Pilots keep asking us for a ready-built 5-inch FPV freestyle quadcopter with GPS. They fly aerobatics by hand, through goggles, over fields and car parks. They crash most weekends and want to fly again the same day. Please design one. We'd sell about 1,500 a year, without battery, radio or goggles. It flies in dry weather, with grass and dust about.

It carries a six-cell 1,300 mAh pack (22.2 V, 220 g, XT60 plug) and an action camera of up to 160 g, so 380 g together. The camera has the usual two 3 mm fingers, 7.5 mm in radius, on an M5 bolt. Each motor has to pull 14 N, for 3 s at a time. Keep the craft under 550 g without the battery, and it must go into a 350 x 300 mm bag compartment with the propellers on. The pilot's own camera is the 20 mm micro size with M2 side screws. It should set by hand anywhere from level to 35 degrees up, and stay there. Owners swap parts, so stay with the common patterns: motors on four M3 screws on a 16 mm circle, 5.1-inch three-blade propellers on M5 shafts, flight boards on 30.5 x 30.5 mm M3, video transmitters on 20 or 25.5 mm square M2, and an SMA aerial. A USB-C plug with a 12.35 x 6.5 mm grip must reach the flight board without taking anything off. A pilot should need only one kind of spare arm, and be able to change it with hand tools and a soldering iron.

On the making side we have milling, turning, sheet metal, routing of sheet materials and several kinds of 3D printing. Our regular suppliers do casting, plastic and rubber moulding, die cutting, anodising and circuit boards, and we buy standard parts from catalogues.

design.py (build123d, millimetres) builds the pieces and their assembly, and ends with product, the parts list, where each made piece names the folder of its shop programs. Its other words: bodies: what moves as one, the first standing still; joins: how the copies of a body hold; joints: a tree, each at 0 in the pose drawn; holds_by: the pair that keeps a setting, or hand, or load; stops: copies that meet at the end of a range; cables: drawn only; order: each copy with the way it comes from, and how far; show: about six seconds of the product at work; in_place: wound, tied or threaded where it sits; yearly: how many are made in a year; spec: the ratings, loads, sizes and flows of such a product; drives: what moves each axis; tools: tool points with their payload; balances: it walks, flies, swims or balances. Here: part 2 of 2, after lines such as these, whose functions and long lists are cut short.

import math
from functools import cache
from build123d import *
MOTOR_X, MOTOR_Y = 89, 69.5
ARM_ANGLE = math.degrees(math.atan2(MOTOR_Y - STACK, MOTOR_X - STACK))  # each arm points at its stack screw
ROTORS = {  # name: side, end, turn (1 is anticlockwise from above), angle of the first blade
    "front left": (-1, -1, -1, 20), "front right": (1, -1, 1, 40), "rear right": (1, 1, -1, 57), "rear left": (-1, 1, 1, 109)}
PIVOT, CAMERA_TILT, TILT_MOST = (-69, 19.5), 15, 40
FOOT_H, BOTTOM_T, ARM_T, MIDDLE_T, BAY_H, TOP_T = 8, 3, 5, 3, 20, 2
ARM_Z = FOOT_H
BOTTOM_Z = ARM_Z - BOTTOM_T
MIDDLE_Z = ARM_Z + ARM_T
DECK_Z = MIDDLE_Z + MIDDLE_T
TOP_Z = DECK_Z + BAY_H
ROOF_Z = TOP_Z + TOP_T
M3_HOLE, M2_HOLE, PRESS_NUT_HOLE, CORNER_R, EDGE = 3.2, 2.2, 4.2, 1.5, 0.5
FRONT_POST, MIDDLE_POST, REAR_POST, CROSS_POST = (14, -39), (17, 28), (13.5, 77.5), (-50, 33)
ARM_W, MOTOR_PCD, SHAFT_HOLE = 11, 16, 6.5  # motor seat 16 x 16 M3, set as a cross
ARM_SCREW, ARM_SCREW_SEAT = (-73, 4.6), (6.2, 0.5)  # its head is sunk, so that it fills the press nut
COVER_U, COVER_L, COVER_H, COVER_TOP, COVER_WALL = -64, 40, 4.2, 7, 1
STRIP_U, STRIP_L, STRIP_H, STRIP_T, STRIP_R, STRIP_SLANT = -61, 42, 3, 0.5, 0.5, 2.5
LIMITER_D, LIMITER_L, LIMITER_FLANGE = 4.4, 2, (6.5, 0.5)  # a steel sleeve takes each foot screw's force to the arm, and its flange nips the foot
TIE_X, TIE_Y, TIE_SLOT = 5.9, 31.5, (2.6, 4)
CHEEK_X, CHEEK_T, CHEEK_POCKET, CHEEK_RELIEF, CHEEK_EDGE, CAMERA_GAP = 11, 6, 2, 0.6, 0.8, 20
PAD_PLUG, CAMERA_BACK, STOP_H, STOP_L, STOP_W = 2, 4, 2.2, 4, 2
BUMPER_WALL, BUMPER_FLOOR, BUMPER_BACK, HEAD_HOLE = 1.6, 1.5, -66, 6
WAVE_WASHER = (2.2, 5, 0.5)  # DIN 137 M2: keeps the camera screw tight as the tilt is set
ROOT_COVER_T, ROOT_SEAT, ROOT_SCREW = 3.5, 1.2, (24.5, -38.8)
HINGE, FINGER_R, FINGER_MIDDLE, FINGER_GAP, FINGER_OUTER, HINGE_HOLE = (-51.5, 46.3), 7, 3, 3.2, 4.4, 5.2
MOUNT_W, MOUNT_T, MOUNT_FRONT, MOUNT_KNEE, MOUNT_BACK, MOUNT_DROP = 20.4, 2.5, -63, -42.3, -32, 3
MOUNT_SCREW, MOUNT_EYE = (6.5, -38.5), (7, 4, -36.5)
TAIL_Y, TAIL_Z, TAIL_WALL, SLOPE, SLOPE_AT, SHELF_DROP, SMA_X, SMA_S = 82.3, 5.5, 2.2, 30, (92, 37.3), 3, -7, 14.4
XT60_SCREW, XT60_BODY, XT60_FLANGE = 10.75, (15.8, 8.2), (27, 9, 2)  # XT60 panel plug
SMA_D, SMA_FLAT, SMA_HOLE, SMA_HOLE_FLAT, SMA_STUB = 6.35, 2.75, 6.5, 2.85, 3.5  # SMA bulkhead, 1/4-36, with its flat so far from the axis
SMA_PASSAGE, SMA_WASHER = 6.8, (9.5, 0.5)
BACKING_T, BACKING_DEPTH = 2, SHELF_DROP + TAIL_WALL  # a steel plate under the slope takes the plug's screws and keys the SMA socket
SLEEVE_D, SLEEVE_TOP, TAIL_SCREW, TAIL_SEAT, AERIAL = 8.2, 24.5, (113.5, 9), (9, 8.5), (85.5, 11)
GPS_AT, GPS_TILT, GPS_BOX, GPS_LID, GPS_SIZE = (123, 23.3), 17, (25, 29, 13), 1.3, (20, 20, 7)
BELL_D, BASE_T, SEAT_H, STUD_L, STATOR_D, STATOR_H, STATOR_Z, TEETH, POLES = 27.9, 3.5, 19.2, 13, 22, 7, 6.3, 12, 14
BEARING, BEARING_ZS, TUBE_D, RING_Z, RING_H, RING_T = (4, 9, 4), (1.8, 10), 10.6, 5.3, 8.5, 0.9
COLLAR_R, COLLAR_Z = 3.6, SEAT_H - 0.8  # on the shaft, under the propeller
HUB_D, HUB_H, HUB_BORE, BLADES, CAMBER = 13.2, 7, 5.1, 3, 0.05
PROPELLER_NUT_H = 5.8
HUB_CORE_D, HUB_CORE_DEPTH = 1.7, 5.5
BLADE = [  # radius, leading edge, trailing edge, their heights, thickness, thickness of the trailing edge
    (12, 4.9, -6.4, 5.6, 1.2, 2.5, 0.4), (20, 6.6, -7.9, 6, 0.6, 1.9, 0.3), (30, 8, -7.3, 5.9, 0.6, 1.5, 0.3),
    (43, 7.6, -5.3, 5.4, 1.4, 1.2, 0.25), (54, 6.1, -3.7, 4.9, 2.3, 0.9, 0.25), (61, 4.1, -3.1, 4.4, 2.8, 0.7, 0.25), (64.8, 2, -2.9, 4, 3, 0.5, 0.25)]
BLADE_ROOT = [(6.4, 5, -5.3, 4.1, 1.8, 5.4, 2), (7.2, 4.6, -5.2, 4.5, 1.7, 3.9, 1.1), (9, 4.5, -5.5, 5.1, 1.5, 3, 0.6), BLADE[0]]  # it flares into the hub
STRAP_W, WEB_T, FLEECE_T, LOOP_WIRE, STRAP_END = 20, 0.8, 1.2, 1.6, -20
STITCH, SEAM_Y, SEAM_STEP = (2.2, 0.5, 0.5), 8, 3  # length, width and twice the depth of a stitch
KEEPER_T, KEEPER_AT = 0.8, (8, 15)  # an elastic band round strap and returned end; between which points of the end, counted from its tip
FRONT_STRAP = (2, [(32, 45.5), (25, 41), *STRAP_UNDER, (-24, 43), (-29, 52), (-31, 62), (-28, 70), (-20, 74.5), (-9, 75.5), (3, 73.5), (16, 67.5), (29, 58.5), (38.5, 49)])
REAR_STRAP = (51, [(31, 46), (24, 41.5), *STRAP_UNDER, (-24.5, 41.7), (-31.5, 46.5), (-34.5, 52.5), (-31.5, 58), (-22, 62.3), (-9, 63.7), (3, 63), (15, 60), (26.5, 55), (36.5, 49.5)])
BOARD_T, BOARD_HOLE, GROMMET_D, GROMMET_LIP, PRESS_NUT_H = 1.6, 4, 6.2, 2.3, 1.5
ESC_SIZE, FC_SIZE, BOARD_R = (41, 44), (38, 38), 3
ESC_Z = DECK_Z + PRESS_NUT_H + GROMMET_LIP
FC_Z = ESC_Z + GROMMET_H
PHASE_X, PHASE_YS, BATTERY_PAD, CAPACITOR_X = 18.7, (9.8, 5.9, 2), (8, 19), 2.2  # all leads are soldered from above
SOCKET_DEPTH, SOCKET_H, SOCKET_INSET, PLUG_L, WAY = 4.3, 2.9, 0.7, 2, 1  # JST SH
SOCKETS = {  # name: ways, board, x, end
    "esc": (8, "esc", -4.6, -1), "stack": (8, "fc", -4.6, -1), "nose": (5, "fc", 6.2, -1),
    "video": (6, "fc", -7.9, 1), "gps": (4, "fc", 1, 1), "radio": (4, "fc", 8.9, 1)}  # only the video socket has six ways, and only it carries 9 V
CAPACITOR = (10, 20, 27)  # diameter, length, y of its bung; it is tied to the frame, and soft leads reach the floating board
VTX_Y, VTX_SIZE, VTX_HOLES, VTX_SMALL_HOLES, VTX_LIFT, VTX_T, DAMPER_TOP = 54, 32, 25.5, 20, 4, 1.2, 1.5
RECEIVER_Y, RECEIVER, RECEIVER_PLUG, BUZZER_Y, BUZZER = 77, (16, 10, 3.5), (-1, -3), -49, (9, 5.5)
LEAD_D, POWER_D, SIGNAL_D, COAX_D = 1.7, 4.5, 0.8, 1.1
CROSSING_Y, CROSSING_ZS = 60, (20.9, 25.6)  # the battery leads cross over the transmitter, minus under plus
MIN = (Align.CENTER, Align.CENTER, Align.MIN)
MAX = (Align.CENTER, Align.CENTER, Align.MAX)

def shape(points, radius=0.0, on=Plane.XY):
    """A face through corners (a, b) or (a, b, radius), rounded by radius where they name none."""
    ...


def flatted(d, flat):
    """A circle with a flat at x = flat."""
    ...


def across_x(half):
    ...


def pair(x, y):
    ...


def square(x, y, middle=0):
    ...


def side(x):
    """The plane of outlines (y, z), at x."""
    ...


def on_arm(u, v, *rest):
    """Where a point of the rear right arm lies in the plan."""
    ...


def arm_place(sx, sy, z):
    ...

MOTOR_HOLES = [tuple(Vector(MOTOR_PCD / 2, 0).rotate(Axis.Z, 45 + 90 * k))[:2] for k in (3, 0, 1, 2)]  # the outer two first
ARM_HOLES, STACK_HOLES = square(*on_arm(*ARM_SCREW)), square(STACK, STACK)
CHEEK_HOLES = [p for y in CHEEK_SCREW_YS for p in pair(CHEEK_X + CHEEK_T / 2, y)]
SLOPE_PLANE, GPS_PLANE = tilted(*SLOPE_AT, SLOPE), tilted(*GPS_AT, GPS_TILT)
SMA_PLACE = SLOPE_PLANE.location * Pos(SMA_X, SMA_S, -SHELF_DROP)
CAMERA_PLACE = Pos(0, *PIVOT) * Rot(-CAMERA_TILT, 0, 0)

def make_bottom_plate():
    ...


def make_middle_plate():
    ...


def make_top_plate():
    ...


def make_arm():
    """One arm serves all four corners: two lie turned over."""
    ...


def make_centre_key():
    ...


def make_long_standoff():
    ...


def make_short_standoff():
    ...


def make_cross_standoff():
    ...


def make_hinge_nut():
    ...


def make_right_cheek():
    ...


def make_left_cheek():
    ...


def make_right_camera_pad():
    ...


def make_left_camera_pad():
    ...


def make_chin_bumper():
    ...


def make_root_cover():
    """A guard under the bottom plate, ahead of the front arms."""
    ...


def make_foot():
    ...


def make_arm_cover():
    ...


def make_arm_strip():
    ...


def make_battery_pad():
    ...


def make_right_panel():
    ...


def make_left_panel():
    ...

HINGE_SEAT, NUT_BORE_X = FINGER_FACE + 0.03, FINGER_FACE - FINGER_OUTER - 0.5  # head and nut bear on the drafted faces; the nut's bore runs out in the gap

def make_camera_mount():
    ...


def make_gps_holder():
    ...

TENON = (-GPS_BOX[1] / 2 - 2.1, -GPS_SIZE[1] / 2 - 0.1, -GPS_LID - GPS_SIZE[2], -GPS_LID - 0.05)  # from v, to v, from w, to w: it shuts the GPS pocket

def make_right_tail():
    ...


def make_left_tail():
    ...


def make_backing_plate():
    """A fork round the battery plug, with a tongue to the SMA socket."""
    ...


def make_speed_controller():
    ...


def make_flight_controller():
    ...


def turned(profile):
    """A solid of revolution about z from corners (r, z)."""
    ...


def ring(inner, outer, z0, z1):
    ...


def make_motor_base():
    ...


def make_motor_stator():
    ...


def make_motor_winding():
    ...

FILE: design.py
def make_motor_sleeve():
    """Heat-shrink over the three leads, from the base to the arm cover."""
    with BuildPart() as sleeve:
        loft([shape(across_x([(w, 0), (w, h)]), 1.2, side(u)) for u, w, h in ((COVER_U + COVER_L + 0.2, 3.9, 3.2), (-16, 4.3, 3.6), (-11, 3.7, 3.4))], ruled=True)
        extrude(shape(across_x([(2.2, 0), (2.2, 3)]), 0.8, side(-11)), 4.2)
        extrude(shape(across_x([(3, 0.4), (3, 2.5)]), 0.8, side(-12)), -14, mode=Mode.SUBTRACT)
    return sleeve.part


def make_motor_bell():
    r, rim = BELL_D / 2, RING_Z + RING_H
    with BuildPart() as bell:
        add(turned([(2, rim + 0.2), (2.8, rim + 0.2), (2.8, 15.6), (5.5, 16.6), (r - 2.2, 15.6), (r - 2.2, rim), (r, rim), (r, rim + 1.5), (r - 1.1, rim + 2.7),
                    (6, SEAT_H - 0.9), (5.6, SEAT_H), (COLLAR_R, SEAT_H), (COLLAR_R, COLLAR_Z), (2, COLLAR_Z)]))
        with BuildSketch():
            with PolarLocations(0, 6):
                add(shape([(5.7, 0, 0.5), (11.7, -3.6, 0.6), (12.1, 0, 0), (11.7, 3.6, 0.6)]))
            with PolarLocations(9.4, 6, 30):
                RectangleRounded(5.4, 2.2, 0.6)
        extrude(amount=SEAT_H, mode=Mode.SUBTRACT)
    return bell.part


def make_motor_ring():
    return ring(BELL_D - 2 * RING_T, BELL_D, RING_Z, RING_Z + RING_H)


def make_motor_magnets():
    with BuildPart() as magnets:
        add(ring(STATOR_D + 0.5, BELL_D - 2 * RING_T, STATOR_Z - 0.6, STATOR_Z + STATOR_H))
        with Locations((0, 0, STATOR_Z)):  # they stand on a spacing ring
            with PolarLocations(STATOR_D / 2 + 1, POLES):
                Box(4, 1, STATOR_H, align=MIN, mode=Mode.SUBTRACT)
    return magnets.part


def make_motor_shaft():
    """With the screw and washer that hold it from below."""
    low, top = BEARING_ZS[0], SEAT_H + STUD_L
    return turned([(0, 0.2), (2.2, 0.2), (2.7, 1), (2.7, low), (2, low), (2, COLLAR_Z), (COLLAR_R, COLLAR_Z), (COLLAR_R, SEAT_H), (2.5, SEAT_H),
                   (2.5, top - 0.4), (2.1, top), (1.2, top), (1.2, top - 6), (0, top - 6)])


def make_bearing_outer():
    return ring(5.8, BEARING[1], 0, BEARING[2])


def make_bearing_inner():
    return ring(BEARING[0], 5.6, 0, BEARING[2])


# ---------------------------------------------------------------- other bought units
def aerofoil(row):
    """A blade's section, curved about the shaft: from the trailing edge along the face, round the nose and along the back."""
    r, lead, trail, z_lead, z_trail, thick, edge = row
    steps, points = [k / 6 for k in range(-6, 7)], []
    for u in steps:
        s = u * u  # the share of the chord behind the nose; it is thickest at a third
        y, camber, half = lead + (trail - lead) * s, 4 * CAMBER * (lead - trail) * s * (1 - s), u * (1.3 * thick * (1 - s) + edge / 2 * s)
        points.append(Vector(math.sqrt(r * r - y * y), y, z_lead + (z_trail - z_lead) * s + camber + half))
    return Wire([Edge.make_spline(points, parameters=steps), Edge.make_line(points[-1], points[0])])


@cache
def make_anticlockwise_propeller():
    skin = [face for rows in (BLADE_ROOT, BLADE) for face in Shell.make_loft([aerofoil(row) for row in rows]).faces()]
    blade = Solid(Shell(skin + [Face.make_surface(aerofoil(row)) for row in (BLADE_ROOT[0], BLADE[-1])]))
    with BuildPart() as propeller:
        Cylinder(HUB_D / 2, HUB_H, align=MIN, rotation=(0, 0, 180 / BLADES))
        with PolarLocations(0, BLADES):
            add(blade)
        Hole(HUB_BORE / 2)  # for an M5 shaft
        with PolarLocations((HUB_D + HUB_BORE) / 4, BLADES, 180 / BLADES):  # cored between the blades
            Cylinder(HUB_CORE_D / 2, HUB_CORE_DEPTH, align=MIN, mode=Mode.SUBTRACT)
    return propeller.part


def make_clockwise_propeller():
    return mirror(make_anticlockwise_propeller(), Plane.XZ)


def make_camera():
    with BuildPart() as camera:
        Box(CAMERA_GAP, 2 * CAMERA_BACK, 19)
        chamfer(camera.edges().filter_by(Axis.Y), 1)
        with Locations(Plane.XZ):
            add(turned([(0, 4), (8.6, 4), (7.8, 5.5), (7.8, 8.3), (6, 8.3), (6, 10.5), (7, 11), (7, 15), (6.2, 15), (5, 14.3), (0, 14.3)]))
        with BuildSketch(Plane.XZ.offset(5.8)):
            with PolarLocations(7.9, 20):
                Circle(0.55)
        extrude(amount=3, mode=Mode.SUBTRACT)  # grip of the focus ring
        for way in (-1, 1):
            with Locations(side(way * CAMERA_GAP / 2)):
                Cylinder(1, 8, mode=Mode.SUBTRACT)
    return camera.part


def make_camera_glass():
    with BuildPart() as glass:
        with Locations(Plane.XZ):
            add(turned([(0, 14.3), (4.6, 14.3), (3.6, 14.9), (2, 15.3), (0, 15.4)]))
    return glass.part


def make_camera_plug():
    with BuildPart() as plug:
        with Locations((5, 5.5, 7.8)):
            Box(7, 3, 3)
    return plug.part


def make_gps_board():
    w, l, h = GPS_SIZE
    with BuildPart() as gps:
        with Locations((0, 0, -h)):
            Box(w, l, h - 3.8, align=MIN)
    return gps.part


def make_gps_ceramic():
    with BuildPart() as ceramic:
        Box(18, 18, 3.8, align=MAX)
        fillet(ceramic.edges().filter_by(Axis.Z), 1.5)
    return ceramic.part


def make_gps_patch():
    with BuildPart() as patch:
        extrude(shape(across_x([(4, -7), (6.5, -4.3), (6.5, 4.3), (4, 7)])), 0.2)
        Cylinder(0.9, 0.4, align=MIN)
    return patch.part


def make_xt60_shell():
    (w, d), (fw, fd, ft) = XT60_BODY, XT60_FLANGE

    def keyed(a, b):
        return shape([(-a, -b), (a - 2.4, -b), (a, 2.4 - b), (a, b - 2.4), (a - 2.4, b), (-a, b)], 0.5, Plane.XY.offset(-7))

    with BuildPart() as shell:
        extrude(shape(across_x([(w / 2, -fd / 2), (fw / 2, -2.8), (fw / 2, 2.8), (w / 2, fd / 2)]), 1), ft)
        extrude(keyed(w / 2, d / 2), 11.5)
        extrude(Pos(0, 0, 4) * keyed(w / 2 - 0.9, d / 2 - 0.9), 8, mode=Mode.SUBTRACT)
        with Locations(pair(XT60_SCREW, 0)):
            Hole(1.2)
        with Locations(pair(3.6, 0)):
            Hole(2)
    return shell.part


def make_xt60_pin():
    with BuildPart() as pin:
        add(turned([(0, -9), (2, -9), (2, -3), (1.75, -3), (1.75, 3), (1.2, 3.7), (0, 3.7)]))
        with Locations((0, 0, 2)):
            Box(0.4, 4, 6, mode=Mode.SUBTRACT)
    return pin.part


def make_sma_socket():
    """The origin is the outer face of the wall."""
    r, w = SMA_D / 2, -TAIL_WALL - BACKING_T
    with BuildPart() as socket:
        add(turned([(0, w), (r, w), (r, 8.6), (r - 0.4, 9), (2.3, 9), (2.3, 7), (0, 7)]))
        extrude(flatted(SMA_D + 1, SMA_FLAT), 10, both=True, mode=Mode.INTERSECT)
        add(turned([(0, w - SMA_STUB), (1.2, w - SMA_STUB), (1.2, w - 1.2), (4.2, w - 1.2), (4.2, w), (0, w)]))
    return socket.part


def make_sma_washer():
    return ring(SMA_HOLE, SMA_WASHER[0], 0, SMA_WASHER[1])


def make_sma_nut():
    with BuildPart() as nut:
        with BuildSketch():
            RegularPolygon(4, 6, major_radius=False)
            Circle(SMA_D / 2, mode=Mode.SUBTRACT)
        extrude(amount=2)
    return nut.part


def make_vtx_board():
    with BuildPart() as vtx:
        with BuildSketch():
            RectangleRounded(VTX_SIZE, VTX_SIZE, 2.5)
            with GridLocations(VTX_HOLES, VTX_HOLES, 2, 2):
                Circle(1.6, mode=Mode.SUBTRACT)
        extrude(amount=VTX_T)
        with Locations((-7.9, -12.5, VTX_T)):
            Box(4.6, 4, 3, align=MIN)  # signal socket
        with Locations((-6, 14.2, VTX_T)):
            Cylinder(1.3, 2.2, align=MIN)  # aerial socket
    return vtx.part


def make_vtx_sink():
    with BuildPart() as sink:
        with Locations((0, 2.5, VTX_T)):
            Box(19, 18, 5, align=MIN)
        with Locations((0, 2.5, VTX_T + 2.8)):
            with GridLocations(2.6, 0, 7, 1):
                Box(1.4, 18, 3, align=MIN, mode=Mode.SUBTRACT)
    return sink.part


def grommet(bore, neck, outer, below, sheet, above):
    a, b, c = bore / 2, neck / 2, outer / 2
    return turned([(a, -below), (c - 0.4, -below), (c, 0.4 - below), (c, 0), (b, 0), (b, sheet), (c, sheet), (c, sheet + above - 0.4), (c - 0.4, sheet + above), (a, sheet + above)])


def make_stack_grommet():
    return grommet(3, BOARD_HOLE, GROMMET_D, GROMMET_LIP, BOARD_T, GROMMET_LIP)


def make_vtx_damper():
    return grommet(2, 3.2, 4.8, VTX_LIFT, VTX_T, DAMPER_TOP)


def make_receiver():
    with BuildPart() as receiver:
        Box(*RECEIVER, align=MIN)
        fillet(receiver.edges().filter_by(Axis.Y), 1)
        with Locations((*RECEIVER_PLUG, RECEIVER[2])):
            Cylinder(1.2, 2, align=MIN)  # U.FL socket, with the aerial's plug on it
    return receiver.part


def make_aerial():
    with BuildPart() as aerial:
        Cylinder(0.65, 52, rotation=(0, 90, 0))
        Box(9, 3, 3)
    return aerial.part


def make_buzzer():
    d, h = BUZZER
    return turned([(0, 0), (d / 2, 0), (d / 2, h - 0.4), (d / 2 - 0.4, h), (1, h), (1, h - 1.5), (0, h - 1.5)])


def make_capacitor():
    d, length, _ = CAPACITOR
    with BuildPart() as capacitor:
        with Locations(Plane.XZ):
            add(turned([(0, 0), (d / 2 - 0.5, 0), (d / 2, -0.5), (d / 2, -1.8), (d / 2 - 0.4, -2.4), (d / 2, -3), (d / 2, 0.5 - length), (d / 2 - 0.5, -length), (0, -length)]))
        with Locations(pair(2.5, 0)):
            Cylinder(0.3, 2, rotation=(90, 0, 0))  # its wires, cropped
    return capacitor.part


def make_cable_tie():
    r, low = CAPACITOR[0] / 2, -CAPACITOR[0] / 2 - MIDDLE_T
    with BuildPart() as tie:
        with BuildSketch(Plane.XZ):
            for grow, mode in ((1, Mode.ADD), (0, Mode.SUBTRACT)):
                Circle(r + grow, mode=mode)
                with Locations((0, (low - grow) / 2)):
                    Rectangle(2 * (r + grow), grow - low, mode=mode)
            with Locations((0, low - 1.6)):
                Rectangle(4.4, 3.2)
        extrude(amount=1.25, both=True)
    return tie.part


def make_socket(ways):
    """A JST SH side-entry socket with its keyed plug in it; the mouth is at y = 0 and faces -y."""
    with BuildPart() as socket:
        Box(ways * WAY + 2, SOCKET_DEPTH, SOCKET_H, align=(Align.CENTER, Align.MIN, Align.MIN))
        with Locations((0, 0, SOCKET_H / 2)):
            Box(ways * WAY + 1, PLUG_L, 2, align=(Align.CENTER, Align.MAX, Align.CENTER))
        with Locations((0, 0.5 - PLUG_L, SOCKET_H / 2)):
            Box(ways * WAY + 2.6, 1, 2)
    return socket.part


def socket_place(name):
    _, on, x, end = SOCKETS[name]
    size, z = (ESC_SIZE, ESC_Z) if on == "esc" else (FC_SIZE, FC_Z)
    return Pos(x, end * (size[1] / 2 - SOCKET_INSET), z + BOARD_T) * Rot(0, 0, 90 + 90 * end)


def strap_line(points):
    line = Edge.make_spline([Vector(x, 0, z) for x, z in points])
    steps = [k / 120 for k in range(121)]
    return [(line @ t, (line % t).cross(Vector(0, 1, 0))) for t in steps]


def strap_layer(line, inner, outer, width=STRAP_W):
    """The band between two distances outward from the middle line."""
    a, b = ([p + n * d - Vector(0, width / 2, 0) for p, n in line] for d in (inner, outer))
    rim = Wire([Edge.make_spline(a), Edge.make_line(a[-1], b[-1]), Edge.make_spline(b[::-1]), Edge.make_line(b[0], a[0])])
    return Solid.extrude(Face(rim), (0, width, 0))


def seams(line, outward, across=()):
    """Stitches along both edges of a strap's face, and across it at some points of the line."""
    def stitch(p, n, y, turn):
        return Plane(origin=p + n * outward + Vector(0, y, 0), x_dir=n.cross(Vector(0, 1, 0)), z_dir=n).location * Rot(0, 0, turn)

    rows = [stitch(p, n, y, 0) for p, n in line[::2] for y in (-SEAM_Y, SEAM_Y)]
    return rows + [stitch(*line[k], y * SEAM_STEP, 90) for k in across for y in range(-2, 3)]


@cache
def make_strap(front):
    """Webbing, fleece, returned end, steel loop and keeper of one battery strap."""
    points = (FRONT_STRAP if front else REAR_STRAP)[1]
    line, bars = strap_line(points), [Vector(x, 0, z) for x, z in (points[0], points[-1])]
    back = line[next(k for k, (p, _) in enumerate(line) if p.Z > 60 and p.X > STRAP_END):]
    under = next(k for k, (p, _) in enumerate(line) if p.X < 0)  # from here on the outer side is fleece
    span, wire = bars[1] - bars[0], LOOP_WIRE / 2
    with BuildPart() as loop:
        with BuildLine(Plane(origin=bars[0] + span / 2, x_dir=span.normalized(), z_dir=span.cross(Vector(0, 1, 0)))) as path:
            w, l = span.length / 2, STRAP_W / 2 + 3.3
            FilletPolyline((-w, -l), (w, -l), (w, l), (-w, l), radius=3, close=True)
        with BuildSketch(Plane(origin=path.line @ 0, z_dir=path.line % 0)):
            Circle(wire)
        sweep(path=path.line)

    def eyes(r):
        return [Solid.make_cylinder(r, STRAP_W, Plane(origin=p - Vector(0, STRAP_W / 2, 0), z_dir=(0, 1, 0))) for p in bars]

    knot = wire + 1.6
    with BuildPart() as web:
        add(strap_layer(line, -WEB_T, 0))
        add(strap_layer(line[:under + 1], -WEB_T / 2, FLEECE_T))
        add(eyes(knot))
        add(eyes(wire), mode=Mode.SUBTRACT)
        with Locations(seams(line[3:11], FLEECE_T, (0, 6)) + seams(line[3:11], -WEB_T) + seams(line[under + 14:-3], -WEB_T)):
            Box(*STITCH, mode=Mode.SUBTRACT)
    with BuildPart() as fleece:
        add(strap_layer(line[under:], 0, FLEECE_T))
        with Locations(seams(line[under + 14:-len(back)], FLEECE_T)):
            Box(*STITCH, mode=Mode.SUBTRACT)
        add(eyes(knot), mode=Mode.SUBTRACT)
    with BuildPart() as end:
        add(strap_layer(back, FLEECE_T, 2 * FLEECE_T + WEB_T))
        add(eyes(knot), mode=Mode.SUBTRACT)
        x, w = back[0][0].X, STRAP_W / 2 + 0.1
        extrude(shape([(x, -w, 9), (60, -w), (60, w), (x, w, 9)]), 100, mode=Mode.INTERSECT)
        with Locations(seams(back[5:-2], 2 * FLEECE_T + WEB_T) + seams(back[2:3], 2 * FLEECE_T + WEB_T, (0,))[2:]):
            Box(*STITCH, mode=Mode.SUBTRACT)
    with BuildPart() as keeper:
        top = 2 * FLEECE_T + WEB_T
        add(strap_layer(back[slice(*KEEPER_AT)], -WEB_T - KEEPER_T, top + KEEPER_T, STRAP_W + 2 * KEEPER_T))
        add(strap_layer(back, -WEB_T, top), mode=Mode.SUBTRACT)
    return web.part, fleece.part, end.part, loop.part, keeper.part


# ---------------------------------------------------------------- standard screws and nuts
def screw(d, length, head, socket):
    """head: its outline (r, z) from the rim of the bearing face upward."""
    with BuildPart() as part:
        add(turned([(0, -length), (d / 2 - 0.12 * d, -length), (d / 2, 0.12 * d - length), (d / 2, 0), *head, (0, head[-1][1])]))
        with BuildSketch(Plane.XY.offset(head[-1][1])):
            if socket:
                RegularPolygon(socket / 2, 6, major_radius=False)
            else:
                Rectangle(d, 0.45)
                Rectangle(0.45, d)
        extrude(amount=-0.6 * head[-1][1], mode=Mode.SUBTRACT)
    return part.part


def make_button_screw(length):  # ISO 7380 M3
    return screw(3, length, [(2.85, 0), (2.85, 0.25), (2.55, 0.75), (2, 1.3), (1.3, 1.65)], 2)


def make_cap_screw(d, length):  # ISO 4762
    r, socket = {2: (1.9, 1.5), 3: (2.75, 2.5)}[d]
    return screw(d, length, [(r, 0), (r, 0.9 * d), (r - 0.1 * d, d)], socket)


def make_hinge_bolt():  # ISO 4017 M5 x 20
    with BuildPart() as bolt:
        with BuildSketch():
            RegularPolygon(4, 6, major_radius=False)
        extrude(amount=3.5)
        add(turned([(0, 0), (5, 0), (5, 2.8), (3.9, 3.5), (0, 3.5)]), mode=Mode.INTERSECT)
        add(turned([(0, -20), (1.9, -20), (2.5, -19.4), (2.5, 0), (0, 0)]))
    return bolt.part


def make_pan_screw(d, length):  # ISO 7045
    return screw(d, length, [(2, 0), (2, 0.7), (1.2, 1.6)], 0)


def make_nut(d):  # ISO 4032
    flats, high = {2: (4, 1.6), 3: (5.5, 2.4)}[d]
    with BuildPart() as nut:
        with BuildSketch():
            RegularPolygon(flats / 2, 6, major_radius=False)
            Circle(d / 2, mode=Mode.SUBTRACT)
        extrude(amount=high)
    return nut.part


def make_lock_nut(d):  # ISO 10511
    high, collar, top = {2: (1.6, 3.8, 2.2), 3: (2.4, 5.2, 4)}[d]
    with BuildPart() as nut:
        add(make_nut(d))
        add(turned([(d / 2, high), (collar / 2, high), (collar / 2, top - 0.3), (collar / 2 - 0.35, top), (d / 2, top)]))
    return nut.part


def make_wave_washer():
    return ring(*WAVE_WASHER[:2], 0, WAVE_WASHER[2])


def make_limiter():
    (flange, thick), bore, r = LIMITER_FLANGE, M3_HOLE / 2, LIMITER_D / 2
    return turned([(bore, 0), (flange / 2, 0), (flange / 2, thick), (r, thick), (r, LIMITER_L), (bore, LIMITER_L)])


def make_press_nut():
    return turned([(1.5, -0.9), (PRESS_NUT_HOLE / 2, -0.9), (PRESS_NUT_HOLE / 2, 0), (3.15, 0), (3.15, PRESS_NUT_H), (1.5, PRESS_NUT_H)])


def make_propeller_nut():  # M5, low, with flange and nylon insert
    with BuildPart() as nut:
        with BuildSketch():
            RegularPolygon(4, 6, major_radius=False)
        extrude(amount=4.7)
        add(turned([(0, 0), (5, 0), (5, 3.7), (3.9, 4.7), (0, 4.7)]), mode=Mode.INTERSECT)
        add(turned([(0, 0), (5.9, 0), (5.9, 0.8), (3.9, 1.6), (3.9, PROPELLER_NUT_H - 0.5), (3.3, PROPELLER_NUT_H), (0, PROPELLER_NUT_H)]))
        Hole(2.5)
    return nut.part

# ---------------------------------------------------------------- places of the copies
CORNERS = [r[:2] for r in ROTORS.values()]
SEATS = [arm_place(sx, sy, MIDDLE_Z) for sx, sy in CORNERS]
SPINS = [Pos(sx * MOTOR_X, sy * MOTOR_Y, MIDDLE_Z) * Rot(0, 0, angle) for sx, sy, _, angle in ROTORS.values()]
UP = Rot(180, 0, 0)  # a screw that goes in from below
VTX_POINTS, VTX_Z = square(VTX_HOLES / 2, VTX_HOLES / 2, VTX_Y), ARM_Z + VTX_LIFT


def at(points, z, turn=Rot(0, 0, 0)):
    return [Pos(x, y, z) * turn for x, y in points]


def sideways(x, y, z):
    """Its +z points away from the middle."""
    return Pos(x, y, z) * Rot(0, math.copysign(90, x), 0)


if __name__ == "__main__":
    arm, foot, cover, strip = make_arm(), make_foot(), make_arm_cover(), make_arm_strip()
    base, stator, winding, sleeve = make_motor_base(), make_motor_stator(), make_motor_winding(), make_motor_sleeve()
    bell, flux_ring, magnets, shaft = make_motor_bell(), make_motor_ring(), make_motor_magnets(), make_motor_shaft()
    outer_ring, inner_ring, propeller_nut = make_bearing_outer(), make_bearing_inner(), make_propeller_nut()
    clockwise, anticlockwise = make_clockwise_propeller(), make_anticlockwise_propeller()
    long_post, short_post, press_nut, pin = make_long_standoff(), make_short_standoff(), make_press_nut(), make_xt60_pin()
    m3x8, m3x10, m3x12, m3x30 = (make_button_screw(length) for length in (8, 10, 12, 30))
    motor_screw, foot_screw, limiter, wave_washer = make_cap_screw(3, 8), make_cap_screw(3, 10), make_limiter(), make_wave_washer()
    m3_lock_nut, m2_lock_nut, m2_nut = make_lock_nut(3), make_lock_nut(2), make_nut(2)
    m2x6, m2x8, m2x10, m2x14 = (make_pan_screw(2, length) for length in (6, 8, 10, 14))
    stack_grommet, damper, socket_4, socket_8 = make_stack_grommet(), make_vtx_damper(), make_socket(4), make_socket(8)
    front_strap, rear_strap = ([Pos(0, y, 0) * layer for layer in make_strap(front)] for front, y in ((True, FRONT_STRAP[0]), (False, REAR_STRAP[0])))
    gps_place, outside = GPS_PLANE.location * Pos(0, 0, -GPS_LID), CHEEK_X + CHEEK_T
    assembly = Compound(children=[
        Pos(0, 0, BOTTOM_Z) * make_bottom_plate(),  # Bottom plate-1
        Pos(0, 0, ARM_Z) * make_centre_key(),  # Centre key-1
        *[arm_place(sx, sy, ARM_Z + ARM_T / 2) * Rot(90 - 90 * sx * sy, 0, 0) * arm for sx, sy in CORNERS],  # Arm
        Pos(0, 0, MIDDLE_Z) * make_middle_plate(),  # Middle plate-1
        Pos(0, 0, TOP_Z) * make_top_plate(),  # Top plate-1
        Pos(0, 0, ROOF_Z) * make_battery_pad(),  # Battery pad-1
        *[p * press_nut for p in at(ARM_HOLES + STACK_HOLES, DECK_Z)],  # Press nut
        *[p * m3x12 for p in at(ARM_HOLES, BOTTOM_Z + ARM_SCREW_SEAT[1], UP)],  # Arm screw
        *[p * m3x30 for p in at(STACK_HOLES, BOTTOM_Z, UP)],  # Stack screw
        *[p * long_post for p in at(pair(*FRONT_POST) + pair(*REAR_POST), ARM_Z)],  # Long standoff
        *[p * short_post for p in at(pair(*MIDDLE_POST), DECK_Z)],  # Short standoff
        *[p * m3x8 for p in at(pair(*FRONT_POST) + pair(*REAR_POST), BOTTOM_Z, UP) + at(pair(*MIDDLE_POST), MIDDLE_Z, UP)],  # Plate screw
        *[p * m3x8 for p in at(pair(*FRONT_POST) + pair(*MIDDLE_POST) + pair(*REAR_POST), ROOF_Z)],  # Top screw
        make_left_cheek(),  # Left cheek-1
        make_right_cheek(),  # Right cheek-1
        make_left_camera_pad(),  # Left camera pad-1
        make_right_camera_pad(),  # Right camera pad-1
        CAMERA_PLACE * make_camera(),  # Camera-1
        CAMERA_PLACE * make_camera_glass(),  # Camera lens-1
        CAMERA_PLACE * make_camera_plug(),  # Camera plug-1
        *[sideways(x, *PIVOT) * wave_washer for x in (-outside, outside)],  # Camera washer
        *[sideways(way * (outside + WAVE_WASHER[2]), *PIVOT) * m2x10 for way in (-1, 1)],  # Camera screw
        Pos(0, 0, BOTTOM_Z) * make_chin_bumper(),  # Chin bumper-1
        *[p * m3x10 for p in at(CHEEK_HOLES[:2], BOTTOM_Z - BUMPER_FLOOR, UP)],  # Bumper screw
        *[p * m3x8 for p in at(CHEEK_HOLES[2:], BOTTOM_Z, UP)],  # Cheek screw
        Pos(-CHEEK_X, *CROSS_POST) * Rot(0, 90, 0) * make_cross_standoff(),  # Cross standoff-1
        *[sideways(x, *CROSS_POST) * m3x12 for x in (-outside, outside)],  # Cross screw
        make_camera_mount(),  # Action camera mount-1
        sideways(HINGE_SEAT, *HINGE) * make_hinge_nut(),  # Hinge nut-1
        sideways(-HINGE_SEAT, *HINGE) * make_hinge_bolt(),  # Hinge bolt-1
        *[p * m2x8 for p in at(pair(*MOUNT_SCREW), ROOF_Z + MOUNT_T)],  # Mount screw
        *[p * m2_lock_nut for p in at(pair(*MOUNT_SCREW), TOP_Z, UP)],  # Mount nut
        Pos(0, 0, BOTTOM_Z) * make_root_cover(),  # Root cover-1
        *[p * m2x6 for p in at(pair(*ROOT_SCREW), ARM_Z)],  # Root screw
        *[p * m2_nut for p in at(pair(*ROOT_SCREW), BOTTOM_Z - ROOT_SEAT, UP)],  # Root nut
        make_left_panel(),  # Left panel-1
        make_right_panel(),  # Right panel-1
        *[p * Pos(COVER_U, 0, 0) * cover for p in SEATS],  # Arm cover
        *[p * Pos(STRIP_U + STRIP_L / 2, way * ARM_W / 2, -ARM_T / 2) * Rot(0, 0, 90 + 90 * way) * Rot(90, 0, 0) * Pos(-STRIP_L / 2, -STRIP_H / 2) * strip for p, way in zip(SEATS, (1, -1))],  # Arm strip
        *[p * Pos(0, 0, -ARM_T) * foot for p in SEATS],  # Foot
        *[p * q * limiter for p in SEATS for q in at(MOTOR_HOLES[:2], -ARM_T - LIMITER_L)],  # Foot sleeve
        *[p * q * foot_screw for p in SEATS for q in at(MOTOR_HOLES[:2], -ARM_T - LIMITER_L, UP)],  # Foot screw
        *[p * q * motor_screw for p in SEATS for q in at(MOTOR_HOLES[2:], -ARM_T, UP)],  # Motor screw
        *[p * base for p in SEATS],  # Motor base
        *[p * stator for p in SEATS],  # Motor stator
        *[p * winding for p in SEATS],  # Motor winding
        *[p * sleeve for p in SEATS],  # Motor sleeve
        *[p * Pos(0, 0, z) * outer_ring for z in BEARING_ZS for p in SEATS],  # Bearing outer ring
        *[p * Pos(0, 0, z) * inner_ring for z in BEARING_ZS for p in SPINS],  # Bearing inner ring
        *[p * shaft for p in SPINS],  # Motor shaft
        *[p * bell for p in SPINS],  # Motor bell
        *[p * flux_ring for p in SPINS],  # Motor flux ring
        *[p * magnets for p in SPINS],  # Motor magnets
        *[p * Pos(0, 0, SEAT_H) * clockwise for p in SPINS[0::2]],  # Clockwise propeller
        *[p * Pos(0, 0, SEAT_H) * anticlockwise for p in SPINS[1::2]],  # Anticlockwise propeller
        *[p * Pos(0, 0, SEAT_H + HUB_H) * propeller_nut for p in SPINS],  # Propeller nut
        Pos(0, 0, ESC_Z) * make_speed_controller(),  # Speed controller-1
        Pos(0, 0, FC_Z) * make_flight_controller(),  # Flight controller-1
        *[p * stack_grommet for z in (ESC_Z, FC_Z) for p in at(STACK_HOLES, z)],  # Stack grommet
        *[p * m3_lock_nut for p in at(STACK_HOLES, FC_Z + BOARD_T + GROMMET_LIP)],  # Stack nut
        *[socket_place(name) * socket_8 for name in ("esc", "stack")],  # Stack socket
        socket_place("nose") * make_socket(5),  # Nose socket-1
        socket_place("video") * make_socket(6),  # Video socket-1
        *[socket_place(name) * socket_4 for name in ("gps", "radio")],  # Rear socket
        Pos(0, CAPACITOR[2], DECK_Z + CAPACITOR[0] / 2) * make_capacitor(),  # Capacitor-1
        Pos(0, TIE_Y, DECK_Z + CAPACITOR[0] / 2) * make_cable_tie(),  # Cable tie-1
        Pos(0, VTX_Y, VTX_Z) * make_vtx_board(),  # Video transmitter-1
        Pos(0, VTX_Y, VTX_Z) * make_vtx_sink(),  # Transmitter heat sink-1
        *[p * damper for p in at(VTX_POINTS, VTX_Z)],  # Transmitter damper
        *[p * m2x14 for p in at(VTX_POINTS, BOTTOM_Z, UP)],  # Transmitter screw
        *[p * m2_lock_nut for p in at(VTX_POINTS, VTX_Z + VTX_T + DAMPER_TOP)],  # Transmitter nut
        Pos(0, RECEIVER_Y, ARM_Z) * make_receiver(),  # Receiver-1
        Pos(0, *AERIAL) * make_aerial(),  # Receiver aerial-1
        Pos(0, BUZZER_Y, ARM_Z) * make_buzzer(),  # Buzzer-1
        make_left_tail(),  # Left tail-1
        make_right_tail(),  # Right tail-1
        sideways(TAIL_SEAT[0], *TAIL_SCREW) * make_cap_screw(2, 20),  # Tail screw-1
        sideways(-TAIL_SEAT[1], *TAIL_SCREW) * Rot(0, 0, 90) * m2_lock_nut,  # Tail nut-1
        GPS_PLANE.location * make_gps_holder(),  # GPS holder-1
        gps_place * make_gps_board(),  # GPS board-1
        gps_place * make_gps_ceramic(),  # GPS ceramic-1
        gps_place * make_gps_patch(),  # GPS patch-1
        SLOPE_PLANE.location * make_xt60_shell(),  # Battery plug-1
        *[SLOPE_PLANE.location * p * pin for p in at(pair(3.6, 0), 0)],  # Battery pin
        *[SLOPE_PLANE.location * p * m2x10 for p in at(pair(XT60_SCREW, 0), XT60_FLANGE[2])],  # Plug screw
        SLOPE_PLANE.location * Pos(0, 0, -BACKING_DEPTH - BACKING_T) * make_backing_plate(),  # Backing plate-1
        SMA_PLACE * make_sma_socket(),  # Aerial socket-1
        SMA_PLACE * make_sma_washer(),  # Aerial washer-1
        SMA_PLACE * Pos(0, 0, SMA_WASHER[1]) * make_sma_nut(),  # Aerial nut-1
        front_strap[0],  # Front strap webbing-1
        front_strap[1],  # Front strap fleece-1
        front_strap[2],  # Front strap end-1
        front_strap[3],  # Front strap loop-1
        front_strap[4],  # Front strap keeper-1
        rear_strap[0],  # Rear strap webbing-1
        rear_strap[1],  # Rear strap fleece-1
        rear_strap[2],  # Rear strap end-1
        rear_strap[3],  # Rear strap loop-1
        rear_strap[4],  # Rear strap keeper-1
    ])


# ---------------------------------------------------------------- cables
def spot(place, x, y, z):
    return list((place * Pos(x, y, z)).position)


def cable(d, colour, *points):
    """points: (place, heading), or (body, place, heading)."""
    return {"d": d, "finish": colour + " rubber", "through": [[p[0] if len(p) == 3 else "frame", [round(v, 2) for v in p[-2]], [round(v, 3) for v in p[-1]]] for p in points]}


def motor_leads(sx, sy):
    ahead, low, leads = (-math.cos(math.radians(ARM_ANGLE)), -math.sin(math.radians(ARM_ANGLE))), MIDDLE_Z + 1.45, []
    turns = [[((23.3, 19.8, 18.2), (-0.9, -1, 0.44)), ((21.35, 14.4, 21.6), (-0.12, -1, 0.52))],
             [((23.8, 17, 17.4), (-0.72, -1, 0.25)), ((21.5, 10.6, 21.1), (-0.06, -1, 0.7))],
             [((24.2, 14.9, 17), (-1, -1, 0)), ((21.5, 7.5, 20.4), (0.15, -1, 0.93))]]  # under the panel's notch, and up past the board's edge
    for k, (pad, turn) in enumerate(zip(PHASE_YS, turns)):
        v = (1 - k) * (LEAD_D + 0.1)
        way = [((*on_arm(-12.1, v), low), (*ahead, 0)), ((*on_arm(-25, v), low), (*ahead, 0)), ((*on_arm(-56, v), low), (*ahead, 0)),
               ((*on_arm(COVER_U, v), low + 0.7), (*ahead, 0.22)), ((*on_arm(-70, v - 1.2), DECK_Z + 1.1), (-0.68, -0.73, 0.18)), *turn,
               ((PHASE_X + 0.8, pad, ESC_Z + BOARD_T + LEAD_D / 2), (-0.83, -1, -0.25))]
        leads.append(cable(LEAD_D, "black", *[[(sx * x, sy * y, z) for x, y, z in p] for p in way]))
    return leads


def pin_of(name, k):
    """Where core k leaves a plug, the first at the left."""
    ways, _, _, end = SOCKETS[name]
    return spot(socket_place(name), -end * (k - (ways - 1) / 2) * WAY, -PLUG_L, SOCKET_H / 2)


AFT, FORE, DOWN, RISE = (0, 1, 0), (0, -1, 0), (0, 0, -1), (0, 0, 1)
CORES = ("black", "red", "yellow", "white")
cables = [lead for corner in CORNERS for lead in motor_leads(*corner)]
for way, colour, crossing_z in zip((-1, 1), ("black", "red"), CROSSING_ZS):
    pole = -way * 3.6  # an XT60 has plus at its square end, here the left, and minus at its bevelled end
    cables.append(cable(POWER_D, colour, *[((way * BATTERY_PAD[0], y, ESC_Z + BOARD_T + POWER_D / 2), AFT) for y in (BATTERY_PAD[1], 41)],
                        ((0, CROSSING_Y, crossing_z), (way * -0.6, 1, -0.15)), ((pole, 75.5, 22.2), (0, 1, 0.05)), ((pole, 82.3, 24.25), (0, 1, 0.6)),
                        (spot(SLOPE_PLANE.location, pole, 0, -9), tuple(SLOPE_PLANE.z_dir))))
    cables.append(cable(LEAD_D, colour, ((way * 2.5, CAPACITOR[2] - 1, DECK_Z + CAPACITOR[0] / 2), (0, -0.7, 0.7)), ((way * CAPACITOR_X, BATTERY_PAD[1], ESC_Z + BOARD_T + LEAD_D / 2), (0, -0.87, -0.5))))
for k in range(8):
    a, b = pin_of("esc", k), pin_of("stack", k)
    cables.append(cable(SIGNAL_D, (CORES * 2)[k], (a, FORE), ((a[0], a[1] - 3.4, (a[2] + b[2]) / 2), RISE), (b, AFT)))
for k in range(3):
    a, rear = pin_of("nose", k + 2), tuple((Rot(-CAMERA_TILT, 0, 0) * Pos(0, 1, 0)).position)
    cables.append(cable(SIGNAL_D, CORES[k], (a, FORE), ((a[0] - 1, -34, 27), (-0.1, -1, -0.3)), ((k + 4, -48, 18.5), FORE), ("camera", spot(CAMERA_PLACE, k + 4, 7, 7.8), [-v for v in rear])))
for k in range(2):
    a = pin_of("nose", k)
    cables.append(cable(SIGNAL_D, CORES[k], (a, FORE), ((a[0] - 2, -34, 21), (-0.15, -0.7, -0.7)), ((k - 0.5, BUZZER_Y + BUZZER[0] / 2, ARM_Z + 2.5), FORE)))
for k in range(4):
    a, s = pin_of("video", k), k - 1.5
    cables.append(cable(SIGNAL_D, CORES[k], (a, AFT), ((-12.6 + s, 31, 28), (-0.2, 1, -0.25)), ((-12.8 + s, 37, 24.4), (0, 0.6, -0.8)), ((-7.9 + s, VTX_Y - 12.5, VTX_Z + VTX_T + 3), (0.4, 0.3, -0.8))))
    a = pin_of("gps", k)
    cables.append(cable(SIGNAL_D, CORES[k], (a, AFT), ((s, CROSSING_Y, 29.2), AFT), ((0.5 * s, 84, 23.6 + 0.8 * s), (0, 1, 0)),
                        *[(spot(GPS_PLANE.location, s, v, -GPS_LID - 4.4), tuple(GPS_PLANE.y_dir)) for v in (TENON[0] - 3, -GPS_SIZE[1] / 2)]))
    a = pin_of("radio", k)
    cables.append(cable(SIGNAL_D, CORES[k], (a, AFT), ((8.5 + s, 44, 28), (0, 1, -0.1)), ((8.5 + s, 67, 22.5), (0, 1, -0.7)), ((6 + s, RECEIVER_Y - 2, ARM_Z + RECEIVER[2]), DOWN)))
cables.append(cable(COAX_D, "grey", ((-6, VTX_Y + 15.5, VTX_Z + VTX_T + 1.4), AFT), ((-6.5, 88, 14.5), AFT), (spot(SMA_PLACE, 0, 0, -TAIL_WALL - BACKING_T - SMA_STUB), tuple(SLOPE_PLANE.z_dir))))
cables.append(cable(SIGNAL_D, "grey", ((RECEIVER_PLUG[0], RECEIVER_Y + RECEIVER_PLUG[1] + 1.2, ARM_Z + RECEIVER[2] + 1.4), AFT), ((-1.5, 89, 17.6), AFT),
                    ((-0.8, 92.5, 14.3), DOWN), ((0, AERIAL[0] + 1.5, AERIAL[1]), FORE)))


# ---------------------------------------------------------------- product
def copies(name, *numbers):
    return [f"{name}-{n}" for n in numbers]


def several(name, count):
    return copies(name, *range(1, count + 1))


def made(folder, material, finish, **more):
    return {"folder": folder, "material": material, "finish": finish, **more}


def unit(name, material, finish, grams, **more):
    return {"bought": name, "material": material, "finish": finish, "grams": grams, **more}


def thread(d, pitch, start, end, male=False):
    return {"male": male, "d": d, "pitch": pitch, "from": list(start), "to": list(end)}


def put(*names, way=RISE, travel=45):
    return {"put": [n for group in names for n in ([group] if isinstance(group, str) else group)], "from": list(way), "travel": travel}


def rotor(n):
    return [f"{name}-{n}" for name in ("Motor shaft", "Motor bell", "Motor flux ring", "Motor magnets")] + copies("Bearing inner ring", n, n + 4)


def stator_of(n):
    return [f"{name}-{n}" for name in ("Motor base", "Motor stator", "Motor winding", "Motor sleeve")] + copies("Bearing outer ring", n, n + 4)


def strap_of(which):
    return [f"{which} strap {layer}-1" for layer in ("webbing", "fleece", "end", "loop", "keeper")]


CARBON, ALLOY, SKY, SOFT_BLUE = "phenolic laminate", "aluminium 7075-T6", "#58b8dc anodised", "#62bdee plastic"
MOTOR, CAMERA = "brushless outrunner motor 2207, 1960 KV, 25.2 V 40 A, shaft M5", "FPV micro camera 20 mm with M2 brass inserts, 5 V 0.6 W"
GPS, VTX = "GPS module 20 x 20 with ceramic patch, 5 V 0.2 W", "video transmitter 5.8 GHz, 25.5 x 25.5, 9 V 4 W, with heat sink"
XT60, SMA = "XT60 panel plug with two-hole flange, 60 A", "SMA bulkhead socket, long, with flat and pigtail"
PROPELLERS = ["Clockwise propeller-1", "Anticlockwise propeller-1", "Clockwise propeller-2", "Anticlockwise propeller-2"]
LEFT, RIGHT, SLOPE_WAY, GPS_WAY = (-1, 0, 0), (1, 0, 0), tuple(SLOPE_PLANE.z_dir), tuple(GPS_PLANE.y_dir)

pieces = {
    "Bottom plate": made("bottom_plate", CARBON, "#17181a plastic"),
    "Middle plate": made("middle_plate", CARBON, "#17181a plastic"),
    "Top plate": made("top_plate", CARBON, "#202226 plastic"),
    "Arm": made("arm", CARBON, "#17181a plastic"),
    "Centre key": made("centre_key", CARBON, "#17181a plastic"),
    "Long standoff": made("long_standoff", ALLOY, SKY),
    "Short standoff": made("short_standoff", ALLOY, SKY),
    "Cross standoff": made("cross_standoff", ALLOY, SKY),
    "Hinge nut": made("hinge_nut", ALLOY, "#1592c4 anodised"),
    "Left cheek": made("left_cheek", ALLOY, "#86cfe6 anodised"),
    "Right cheek": made("right_cheek", ALLOY, "#86cfe6 anodised"),
    "Left camera pad": made("left_camera_pad", "silicone", "#1198dc rubber"),
    "Right camera pad": made("right_camera_pad", "silicone", "#1198dc rubber"),
    "Chin bumper": made("chin_bumper", "TPU", "clear"),
    "Root cover": made("root_cover", "PA6", "black plastic"),
    "Left panel": made("left_panel", "PC", "translucent #7fa3e0 plastic"),
    "Right panel": made("right_panel", "PC", "translucent #7fa3e0 plastic"),
    "Action camera mount": made("camera_mount", "PC", "clear"),
    "Arm cover": made("arm_cover", "PC", "#c3c6f4 plastic"),
    "Arm strip": made("arm_strip", "PET", "#c4dcda plastic"),
    "Foot": made("foot", "TPU", SOFT_BLUE),
    "Left tail": made("left_tail", "TPU", "translucent #4cc4ec plastic"),
    "Right tail": made("right_tail", "TPU", "translucent #4cc4ec plastic"),
    "GPS holder": made("gps_holder", "TPU", "#8cc8f0 plastic"),
    "Backing plate": made("backing_plate", "stainless steel 304", "steel", threads=[thread(2, 0.4, (x, s, 0), (x, s, BACKING_T)) for x, s in pair(XT60_SCREW, 0)]),
    "Battery pad": made("battery_pad", "rubber EPDM", "#34363c rubber"),
    "Speed controller": made("speed_controller", "FR4", "black"),
    "Flight controller": made("flight_controller", "FR4", "black"),
    "Motor base": unit(MOTOR, "aluminium 7075", "#35c048 anodised", 2.2, threads=[thread(3, 0.5, (u, v, 0), (u, v, BASE_T)) for u, v in MOTOR_HOLES]),
    "Motor stator": unit(MOTOR, "electrical steel", "#3c6a48 paint", 7.6),
    "Motor winding": unit(MOTOR, "copper", "copper", 5.2),
    "Motor sleeve": unit(MOTOR, "rubber", "black rubber", 0.3),
    "Motor bell": unit(MOTOR, "aluminium 7075", "#35c048 anodised", 2.7),
    "Motor flux ring": unit(MOTOR, "steel", "#d8dadc paint", 5),
    "Motor magnets": unit(MOTOR, "neodymium", "nickel", 5.2),
    "Motor shaft": unit(MOTOR, "titanium", "steel", 2.2, threads=[thread(5, 0.8, (0, 0, SEAT_H), (0, 0, SEAT_H + STUD_L), True)]),
    "Bearing outer ring": unit(MOTOR, "bearing steel", "steel", 0.6),
    "Bearing inner ring": unit(MOTOR, "bearing steel", "steel", 0.3),
    **{f"{hand} propeller": unit(f"three-blade propeller 5.1 x 3.6 inch for an M5 shaft, balanced, {hand.lower()}", "PC", "translucent #a23cc8 plastic", 4)
       for hand in ("Clockwise", "Anticlockwise")},
    "Propeller nut": unit("low flanged nylon-insert lock nut M5 for propellers", "steel", "nickel", 1.8, threads=[thread(5, 0.8, (0, 0, 0), (0, 0, PROPELLER_NUT_H))]),
    "Camera": unit(CAMERA, "ABS", "black plastic", 7, threads=[thread(2, 0.4, (way * CAMERA_GAP / 2, 0, 0), (way * (CAMERA_GAP / 2 - 4), 0, 0)) for way in (-1, 1)]),
    "Camera lens": unit(CAMERA, "glass", "#0c0c1c plastic", 0.1),
    "Camera plug": unit(CAMERA, "PA6", "#e8e2d0 plastic", 0.2),
    "GPS board": unit(GPS, "FR4", "#20305c plastic", 2.5),
    "GPS ceramic": unit(GPS, "ceramic", "#c98f4a plastic", 4.5),
    "GPS patch": unit(GPS, "silver", "#f4f2ec paint", 0.1),
    "Video transmitter": unit(VTX, "FR4", "#1a1a1c plastic", 5),
    "Transmitter heat sink": unit(VTX, "aluminium 6061", "aluminium", 3.6),
    "Transmitter damper": unit("silicone damping grommet M2", "silicone", "#e09a14 rubber", 0.1),
    "Stack grommet": unit("silicone flight-stack grommet M3 for a 4 mm hole", "silicone", "#7cc0ec rubber", 0.13),
    "Receiver": unit("2.4 GHz control receiver in heat-shrink, 5 V 0.3 W", "FR4", "black plastic", 1),
    "Receiver aerial": unit("2.4 GHz T aerial with lead and U.FL plug", "PVC", "black plastic", 0.7),
    "Buzzer": unit("active buzzer 9 x 5.5 with leads, 5 V 0.15 W", "PBT", "black plastic", 0.8),
    "Capacitor": unit("low-ESR electrolytic capacitor 1000 uF 35 V, 10 x 20", "aluminium", "#22242c plastic", 2.6),
    "Cable tie": unit("cable tie 2.5 x 100, trimmed", "PA6", "black plastic", 0.15, flexible=True),
    "Battery plug": unit(XT60, "PA6", "black plastic", 1.4),
    "Battery pin": unit(XT60, "brass", "gold", 1.1),
    "Aerial socket": unit(SMA, "brass", "gold", 3.4, threads=[thread(SMA_D, 0.706, (0, 0, -TAIL_WALL - BACKING_T), (0, 0, 8.6), True)]),
    "Aerial washer": unit("washer 1/4 of an SMA socket", "brass", "gold", 0.15),
    "Aerial nut": unit("nut 1/4-36 of an SMA socket", "brass", "gold", 0.4, threads=[thread(SMA_D, 0.706, (0, 0, 0), (0, 0, 2))]),
    "Stack socket": unit("JST SH socket with keyed plug, 8 ways", "PA6", "#e8e2d0 plastic", 0.25),  # each socket is one piece with its plug
    "Nose socket": unit("JST SH socket with keyed plug, 5 ways", "PA6", "#e8e2d0 plastic", 0.18),
    "Video socket": unit("JST SH socket with keyed plug, 6 ways", "PA6", "#e8e2d0 plastic", 0.2),
    "Rear socket": unit("JST SH socket with keyed plug, 4 ways", "PA6", "#e8e2d0 plastic", 0.15),
    "Foot sleeve": unit("flanged compression limiter for M3, 4.4 x 2", "steel", "zinc steel", 0.2),
    "Press nut": {"bought": "CLINCH M3", "finish": "blackened steel"},  # a broaching nut, whose serrated shank cuts into laminate
    "Stack nut": {"bought": "ISO10511 M3"},
    "Root nut": {"bought": "ISO4032 M2"},
    "Camera washer": {"bought": "DIN137 M2"},
    "Hinge bolt": {"bought": "ISO4017 M5x20", "finish": "#4fb4d8 anodised"},
    **{name: {"bought": "ISO10511 M2"} for name in ("Mount nut", "Transmitter nut", "Tail nut")},
    "Mount screw": {"bought": "ISO7045 M2x8", "finish": "blackened steel"},
    **{name: {"bought": size, "finish": "nickel"} for name, size in (
        ("Arm screw", "ISO7380 M3x12"), ("Stack screw", "ISO7380 M3x30"), ("Plate screw", "ISO7380 M3x8"), ("Top screw", "ISO7380 M3x8"),
        ("Bumper screw", "ISO7380 M3x10"), ("Cheek screw", "ISO7380 M3x8"), ("Cross screw", "ISO7380 M3x12"), ("Motor screw", "ISO4762 M3x8"), ("Foot screw", "ISO4762 M3x10"),
        ("Camera screw", "ISO7045 M2x10"), ("Transmitter screw", "ISO7045 M2x14"), ("Tail screw", "ISO4762 M2x20"),
        ("Root screw", "ISO7045 M2x6"), ("Plug screw", "ISO7045 M2x10"))},
}
for which in ("Front", "Rear"):
    name = f"hook-and-loop battery strap 20 x 250 with steel loop and elastic keeper, {which.lower()}"
    pieces |= {f"{which} strap webbing": unit(name, "fabric", "#5cb8f0 fabric", 2), f"{which} strap fleece": unit(name, "fabric", "#121214 fabric", 2),
               f"{which} strap end": unit(name, "fabric", "#6cc2f4 fabric", 1.3), f"{which} strap loop": unit(name, "steel", "nickel", 1),
               f"{which} strap keeper": unit(name, "fabric", "#121214 fabric", 0.3)}

# Supply rails, and what hangs on them
#   Battery, 22.2 V (25.2 V full): XT60 (red on the left pin), two crossed 12 AWG leads, speed controller (red on the right pad). 1000 uF on two soft leads and a 26 V suppressor lie across its pads; its transistors bear 40 V.
#   A shunt there measures the battery's current. The flight controller allows 160 A for 3 s and then holds the XT60's steady 60 A; at 184 A the bridges trip by themselves. Above 100 C on its board the speed controller lowers the current.
#   Each motor, 15 A steady and 40 A for 3 s: its own bridge and processor on the speed controller, by three 20 AWG leads. Comparators sense the back-EMF, braking is electrical.
#   Battery, 1 A, with four motor commands, the current signal and telemetry: eight-way harness to the flight controller.
#   5 V, 2 A, from the flight controller's first converter: camera and buzzer (nose socket), GPS and receiver (rear sockets).
#   9 V, 2 A, from its second converter: video transmitter (video socket), whose coaxial lead ends at the SMA socket; its aerial is screwed on before power.
#   3.3 V from a regulator on each board: processors, gyro, barometer, log memory, on-screen display. USB feeds only the flight controller's 3.3 V, through a diode.
#   Such a craft has no stop button and no fuse: the radio's arm switch or loss of signal stops the drives, and the XT60 isolates everything.
# Screws into metal threads without a lock nut or wave washer get thread locker, which is kept off the polycarbonate.
product = {
    "name": "5-inch wide-X FPV freestyle quadcopter",
    "yearly": 1500,
    "balances": True,
    "pieces": pieces,
    "bodies": {"frame": ["Bottom plate-1"], "camera": ["Camera-1", "Camera lens-1", "Camera plug-1", *several("Camera screw", 2)],
               **{f"{name} rotor": rotor(n) + [PROPELLERS[n - 1], f"Propeller nut-{n}"] for n, name in enumerate(ROTORS, 1)}},
    "joints": [*[{"name": name, "type": "hinge", "on": "frame", "moves": f"{name} rotor", "at": [sx * MOTOR_X, sy * MOTOR_Y, MIDDLE_Z + STATOR_Z + STATOR_H / 2], "axis": [0, 0, turn]}
                 for name, (sx, sy, turn, _) in ROTORS.items()],
               {"name": "camera tilt", "type": "hinge", "on": "frame", "moves": "camera", "at": [0, *PIVOT], "axis": [-1, 0, 0],
                "range": [-CAMERA_TILT, TILT_MOST - CAMERA_TILT], "holds_by": ["Right camera pad-1", "Camera-1"]}],
    # The action-camera hinge is empty: its bolt stands finger-tight until a camera's fingers fill the gaps, so it is no joint here
    "stops": [{"joint": "camera tilt", "at": end - CAMERA_TILT, "between": ["Camera-1", "Right cheek-1"]} for end in (0, TILT_MOST)],
    # Rated is what the XT60 gives all four motors without end; hovering with payload takes a third of it, and the peak gives 14 N each.
    "drives": [{"joint": name, "by": [f"Motor stator-{n}", f"Motor magnets-{n}"], "rated": 0.075, "peak": 0.2, "speed": 180000} for n, name in enumerate(ROTORS, 1)],
    "tools": [{"on": "Battery pad-1", "at": [0, 20, ROOF_Z + 20], "payload_kg": 0.38}],  # battery and action camera

    "joins": [*[[nut, "Middle plate-1", "press"] for nut in several("Press nut", 8)],
              *[[f"Arm cover-{n}", f"Arm-{n}", "glue"] for n in (1, 2, 3, 4)], *[[f"Arm strip-{n}", f"Arm-{n}", "glue"] for n in (1, 2)],
              ["Battery pad-1", "Top plate-1", "glue"], ["Receiver-1", "Bottom plate-1", "glue"], ["Buzzer-1", "Bottom plate-1", "glue"],
              ["Hinge nut-1", "Action camera mount-1", "press"], ["Cable tie-1", "Capacitor-1", "tie"],
              ["Stack socket-1", "Speed controller-1", "solder"], *[[f"{which} strap webbing-1", "Top plate-1", "tie"] for which in ("Front", "Rear")],
              *[[socket, "Flight controller-1", "solder"] for socket in ["Stack socket-2", "Nose socket-1", "Video socket-1", *several("Rear socket", 2)]],
              *[[panel, post, "snap"] for n, panel in enumerate(("Left panel-1", "Right panel-1"), 1) for post in (*copies("Long standoff", n, n + 2), f"Short standoff-{n}", "Bottom plate-1")]],
    "cables": cables,
    "order": [
        put("Bottom plate-1"), put("Centre key-1"), *[put(a) for a in several("Arm", 4)],
        {"group": "deck", "steps": [put("Middle plate-1"), put(several("Press nut", 8)), put(several("Short standoff", 2)), put(copies("Plate screw", 5, 6), way=DOWN)]},
        put("@deck"), put(several("Arm screw", 4), several("Stack screw", 4), way=DOWN),
        put(several("Long standoff", 4)), put(several("Plate screw", 4), way=DOWN), put("Root cover-1", way=DOWN), put(several("Root nut", 2), way=DOWN), put(several("Root screw", 2)),
        *[put(stator_of(n), rotor(n)) for n in (1, 2, 3, 4)], put(several("Motor screw", 8), way=DOWN), put(several("Foot", 4), way=DOWN),
        put(several("Foot sleeve", 8), way=DOWN), put(several("Foot screw", 8), way=DOWN),
        {"group": "power board", "steps": [put("Speed controller-1"), put("Stack socket-1"), put(copies("Stack grommet", 1, 2, 3, 4))]},
        put("@power board"),
        {"group": "transmitter", "steps": [put("Video transmitter-1", "Transmitter heat sink-1"), put(several("Transmitter damper", 4))]},
        put("@transmitter"), put(several("Transmitter screw", 4), way=DOWN), put(several("Transmitter nut", 4)), put("Receiver-1", "Buzzer-1"),
        put("Capacitor-1"), {"put": ["Cable tie-1"], "in_place": "tied"},
        {"group": "tail", "steps": [
            put("Left tail-1"), put("Backing plate-1", way=RIGHT), {"put": ["Aerial socket-1"], "path": [list(SLOPE_PLANE.z_dir * -13.4), [30, 0, 0]]},
            put("Aerial washer-1", way=SLOPE_WAY), put("Aerial nut-1", way=SLOPE_WAY), put("Receiver aerial-1", way=RIGHT), put("Right tail-1", way=RIGHT),
            {"group": "GPS", "steps": [put("GPS holder-1"), put("GPS board-1", "GPS ceramic-1", "GPS patch-1", way=[-v for v in GPS_WAY])]},
            put("@GPS", way=GPS_WAY), put("Tail nut-1", way=LEFT), put("Tail screw-1", way=RIGHT),
            put("Battery plug-1", several("Battery pin", 2), way=SLOPE_WAY), put(several("Plug screw", 2), way=SLOPE_WAY)]},  # the plug comes with its two leads soldered on
        put("@tail"),  # now all leads are soldered to the open speed controller from above, and both aerial leads are plugged in
        {"group": "control board", "steps": [put("Flight controller-1"), put("Stack socket-2", "Nose socket-1", "Video socket-1", several("Rear socket", 2)),
                                             put(copies("Stack grommet", 5, 6, 7, 8))]},
        put("@control board"), put(several("Stack nut", 4)),
        {"group": "nose", "steps": [put("Left cheek-1"), put("Left camera pad-1", way=RIGHT), put("Camera-1", "Camera lens-1", "Camera plug-1", way=RIGHT), put("Camera washer-1", way=LEFT),
                                    put("Camera screw-1", way=LEFT), put("Right camera pad-1", way=RIGHT), put("Right cheek-1", way=RIGHT), put("Camera washer-2", way=RIGHT), put("Camera screw-2", way=RIGHT)]},
        put("@nose"), put(several("Cheek screw", 2), way=DOWN), put("Chin bumper-1", way=DOWN), put(several("Bumper screw", 2), way=DOWN),
        put(several("Arm cover", 4)), put(several("Arm strip", 2), way=FORE),
        {"group": "roof", "steps": [put("Top plate-1"), put("Battery pad-1"), put("Action camera mount-1"), put(several("Mount screw", 2)), put(several("Mount nut", 2), way=DOWN),
                                    put("Cross standoff-1", way=RIGHT), put("Hinge nut-1", way=RIGHT), put("Hinge bolt-1", way=LEFT)]},
        put("@roof"), put(several("Top screw", 6)), put("Cross screw-1", way=LEFT), put("Cross screw-2", way=RIGHT),
        *[{"put": [panel], "path": [[way * 14, 0, 0], [0, 0, 55]]} for panel, way in (("Left panel-1", -1), ("Right panel-1", 1))],
        {"put": strap_of("Front"), "in_place": "threaded"}, {"put": strap_of("Rear"), "in_place": "threaded"},
        put(PROPELLERS), put(several("Propeller nut", 4))],
    "show": [{"move": {"camera tilt": TILT_MOST - CAMERA_TILT}, "seconds": 1},
             {"move": {name: 360 for name in ROTORS}, "seconds": 1.2},
             {"move": {name: 3600 for name in ROTORS}, "seconds": 3, "steady": True},
             {"move": {"camera tilt": 0, **{name: 3960 for name in ROTORS}}, "seconds": 1}],
    "spec": {"grams": 455,
             "volts": 22.2,
             "loads": [{"on": f"Motor base-{n}", "newtons": 14, "way": [0, 0, 1], "at": [sx * MOTOR_X, sy * MOTOR_Y, MIDDLE_Z]} for n, (sx, sy) in enumerate(CORNERS, 1)]},
}
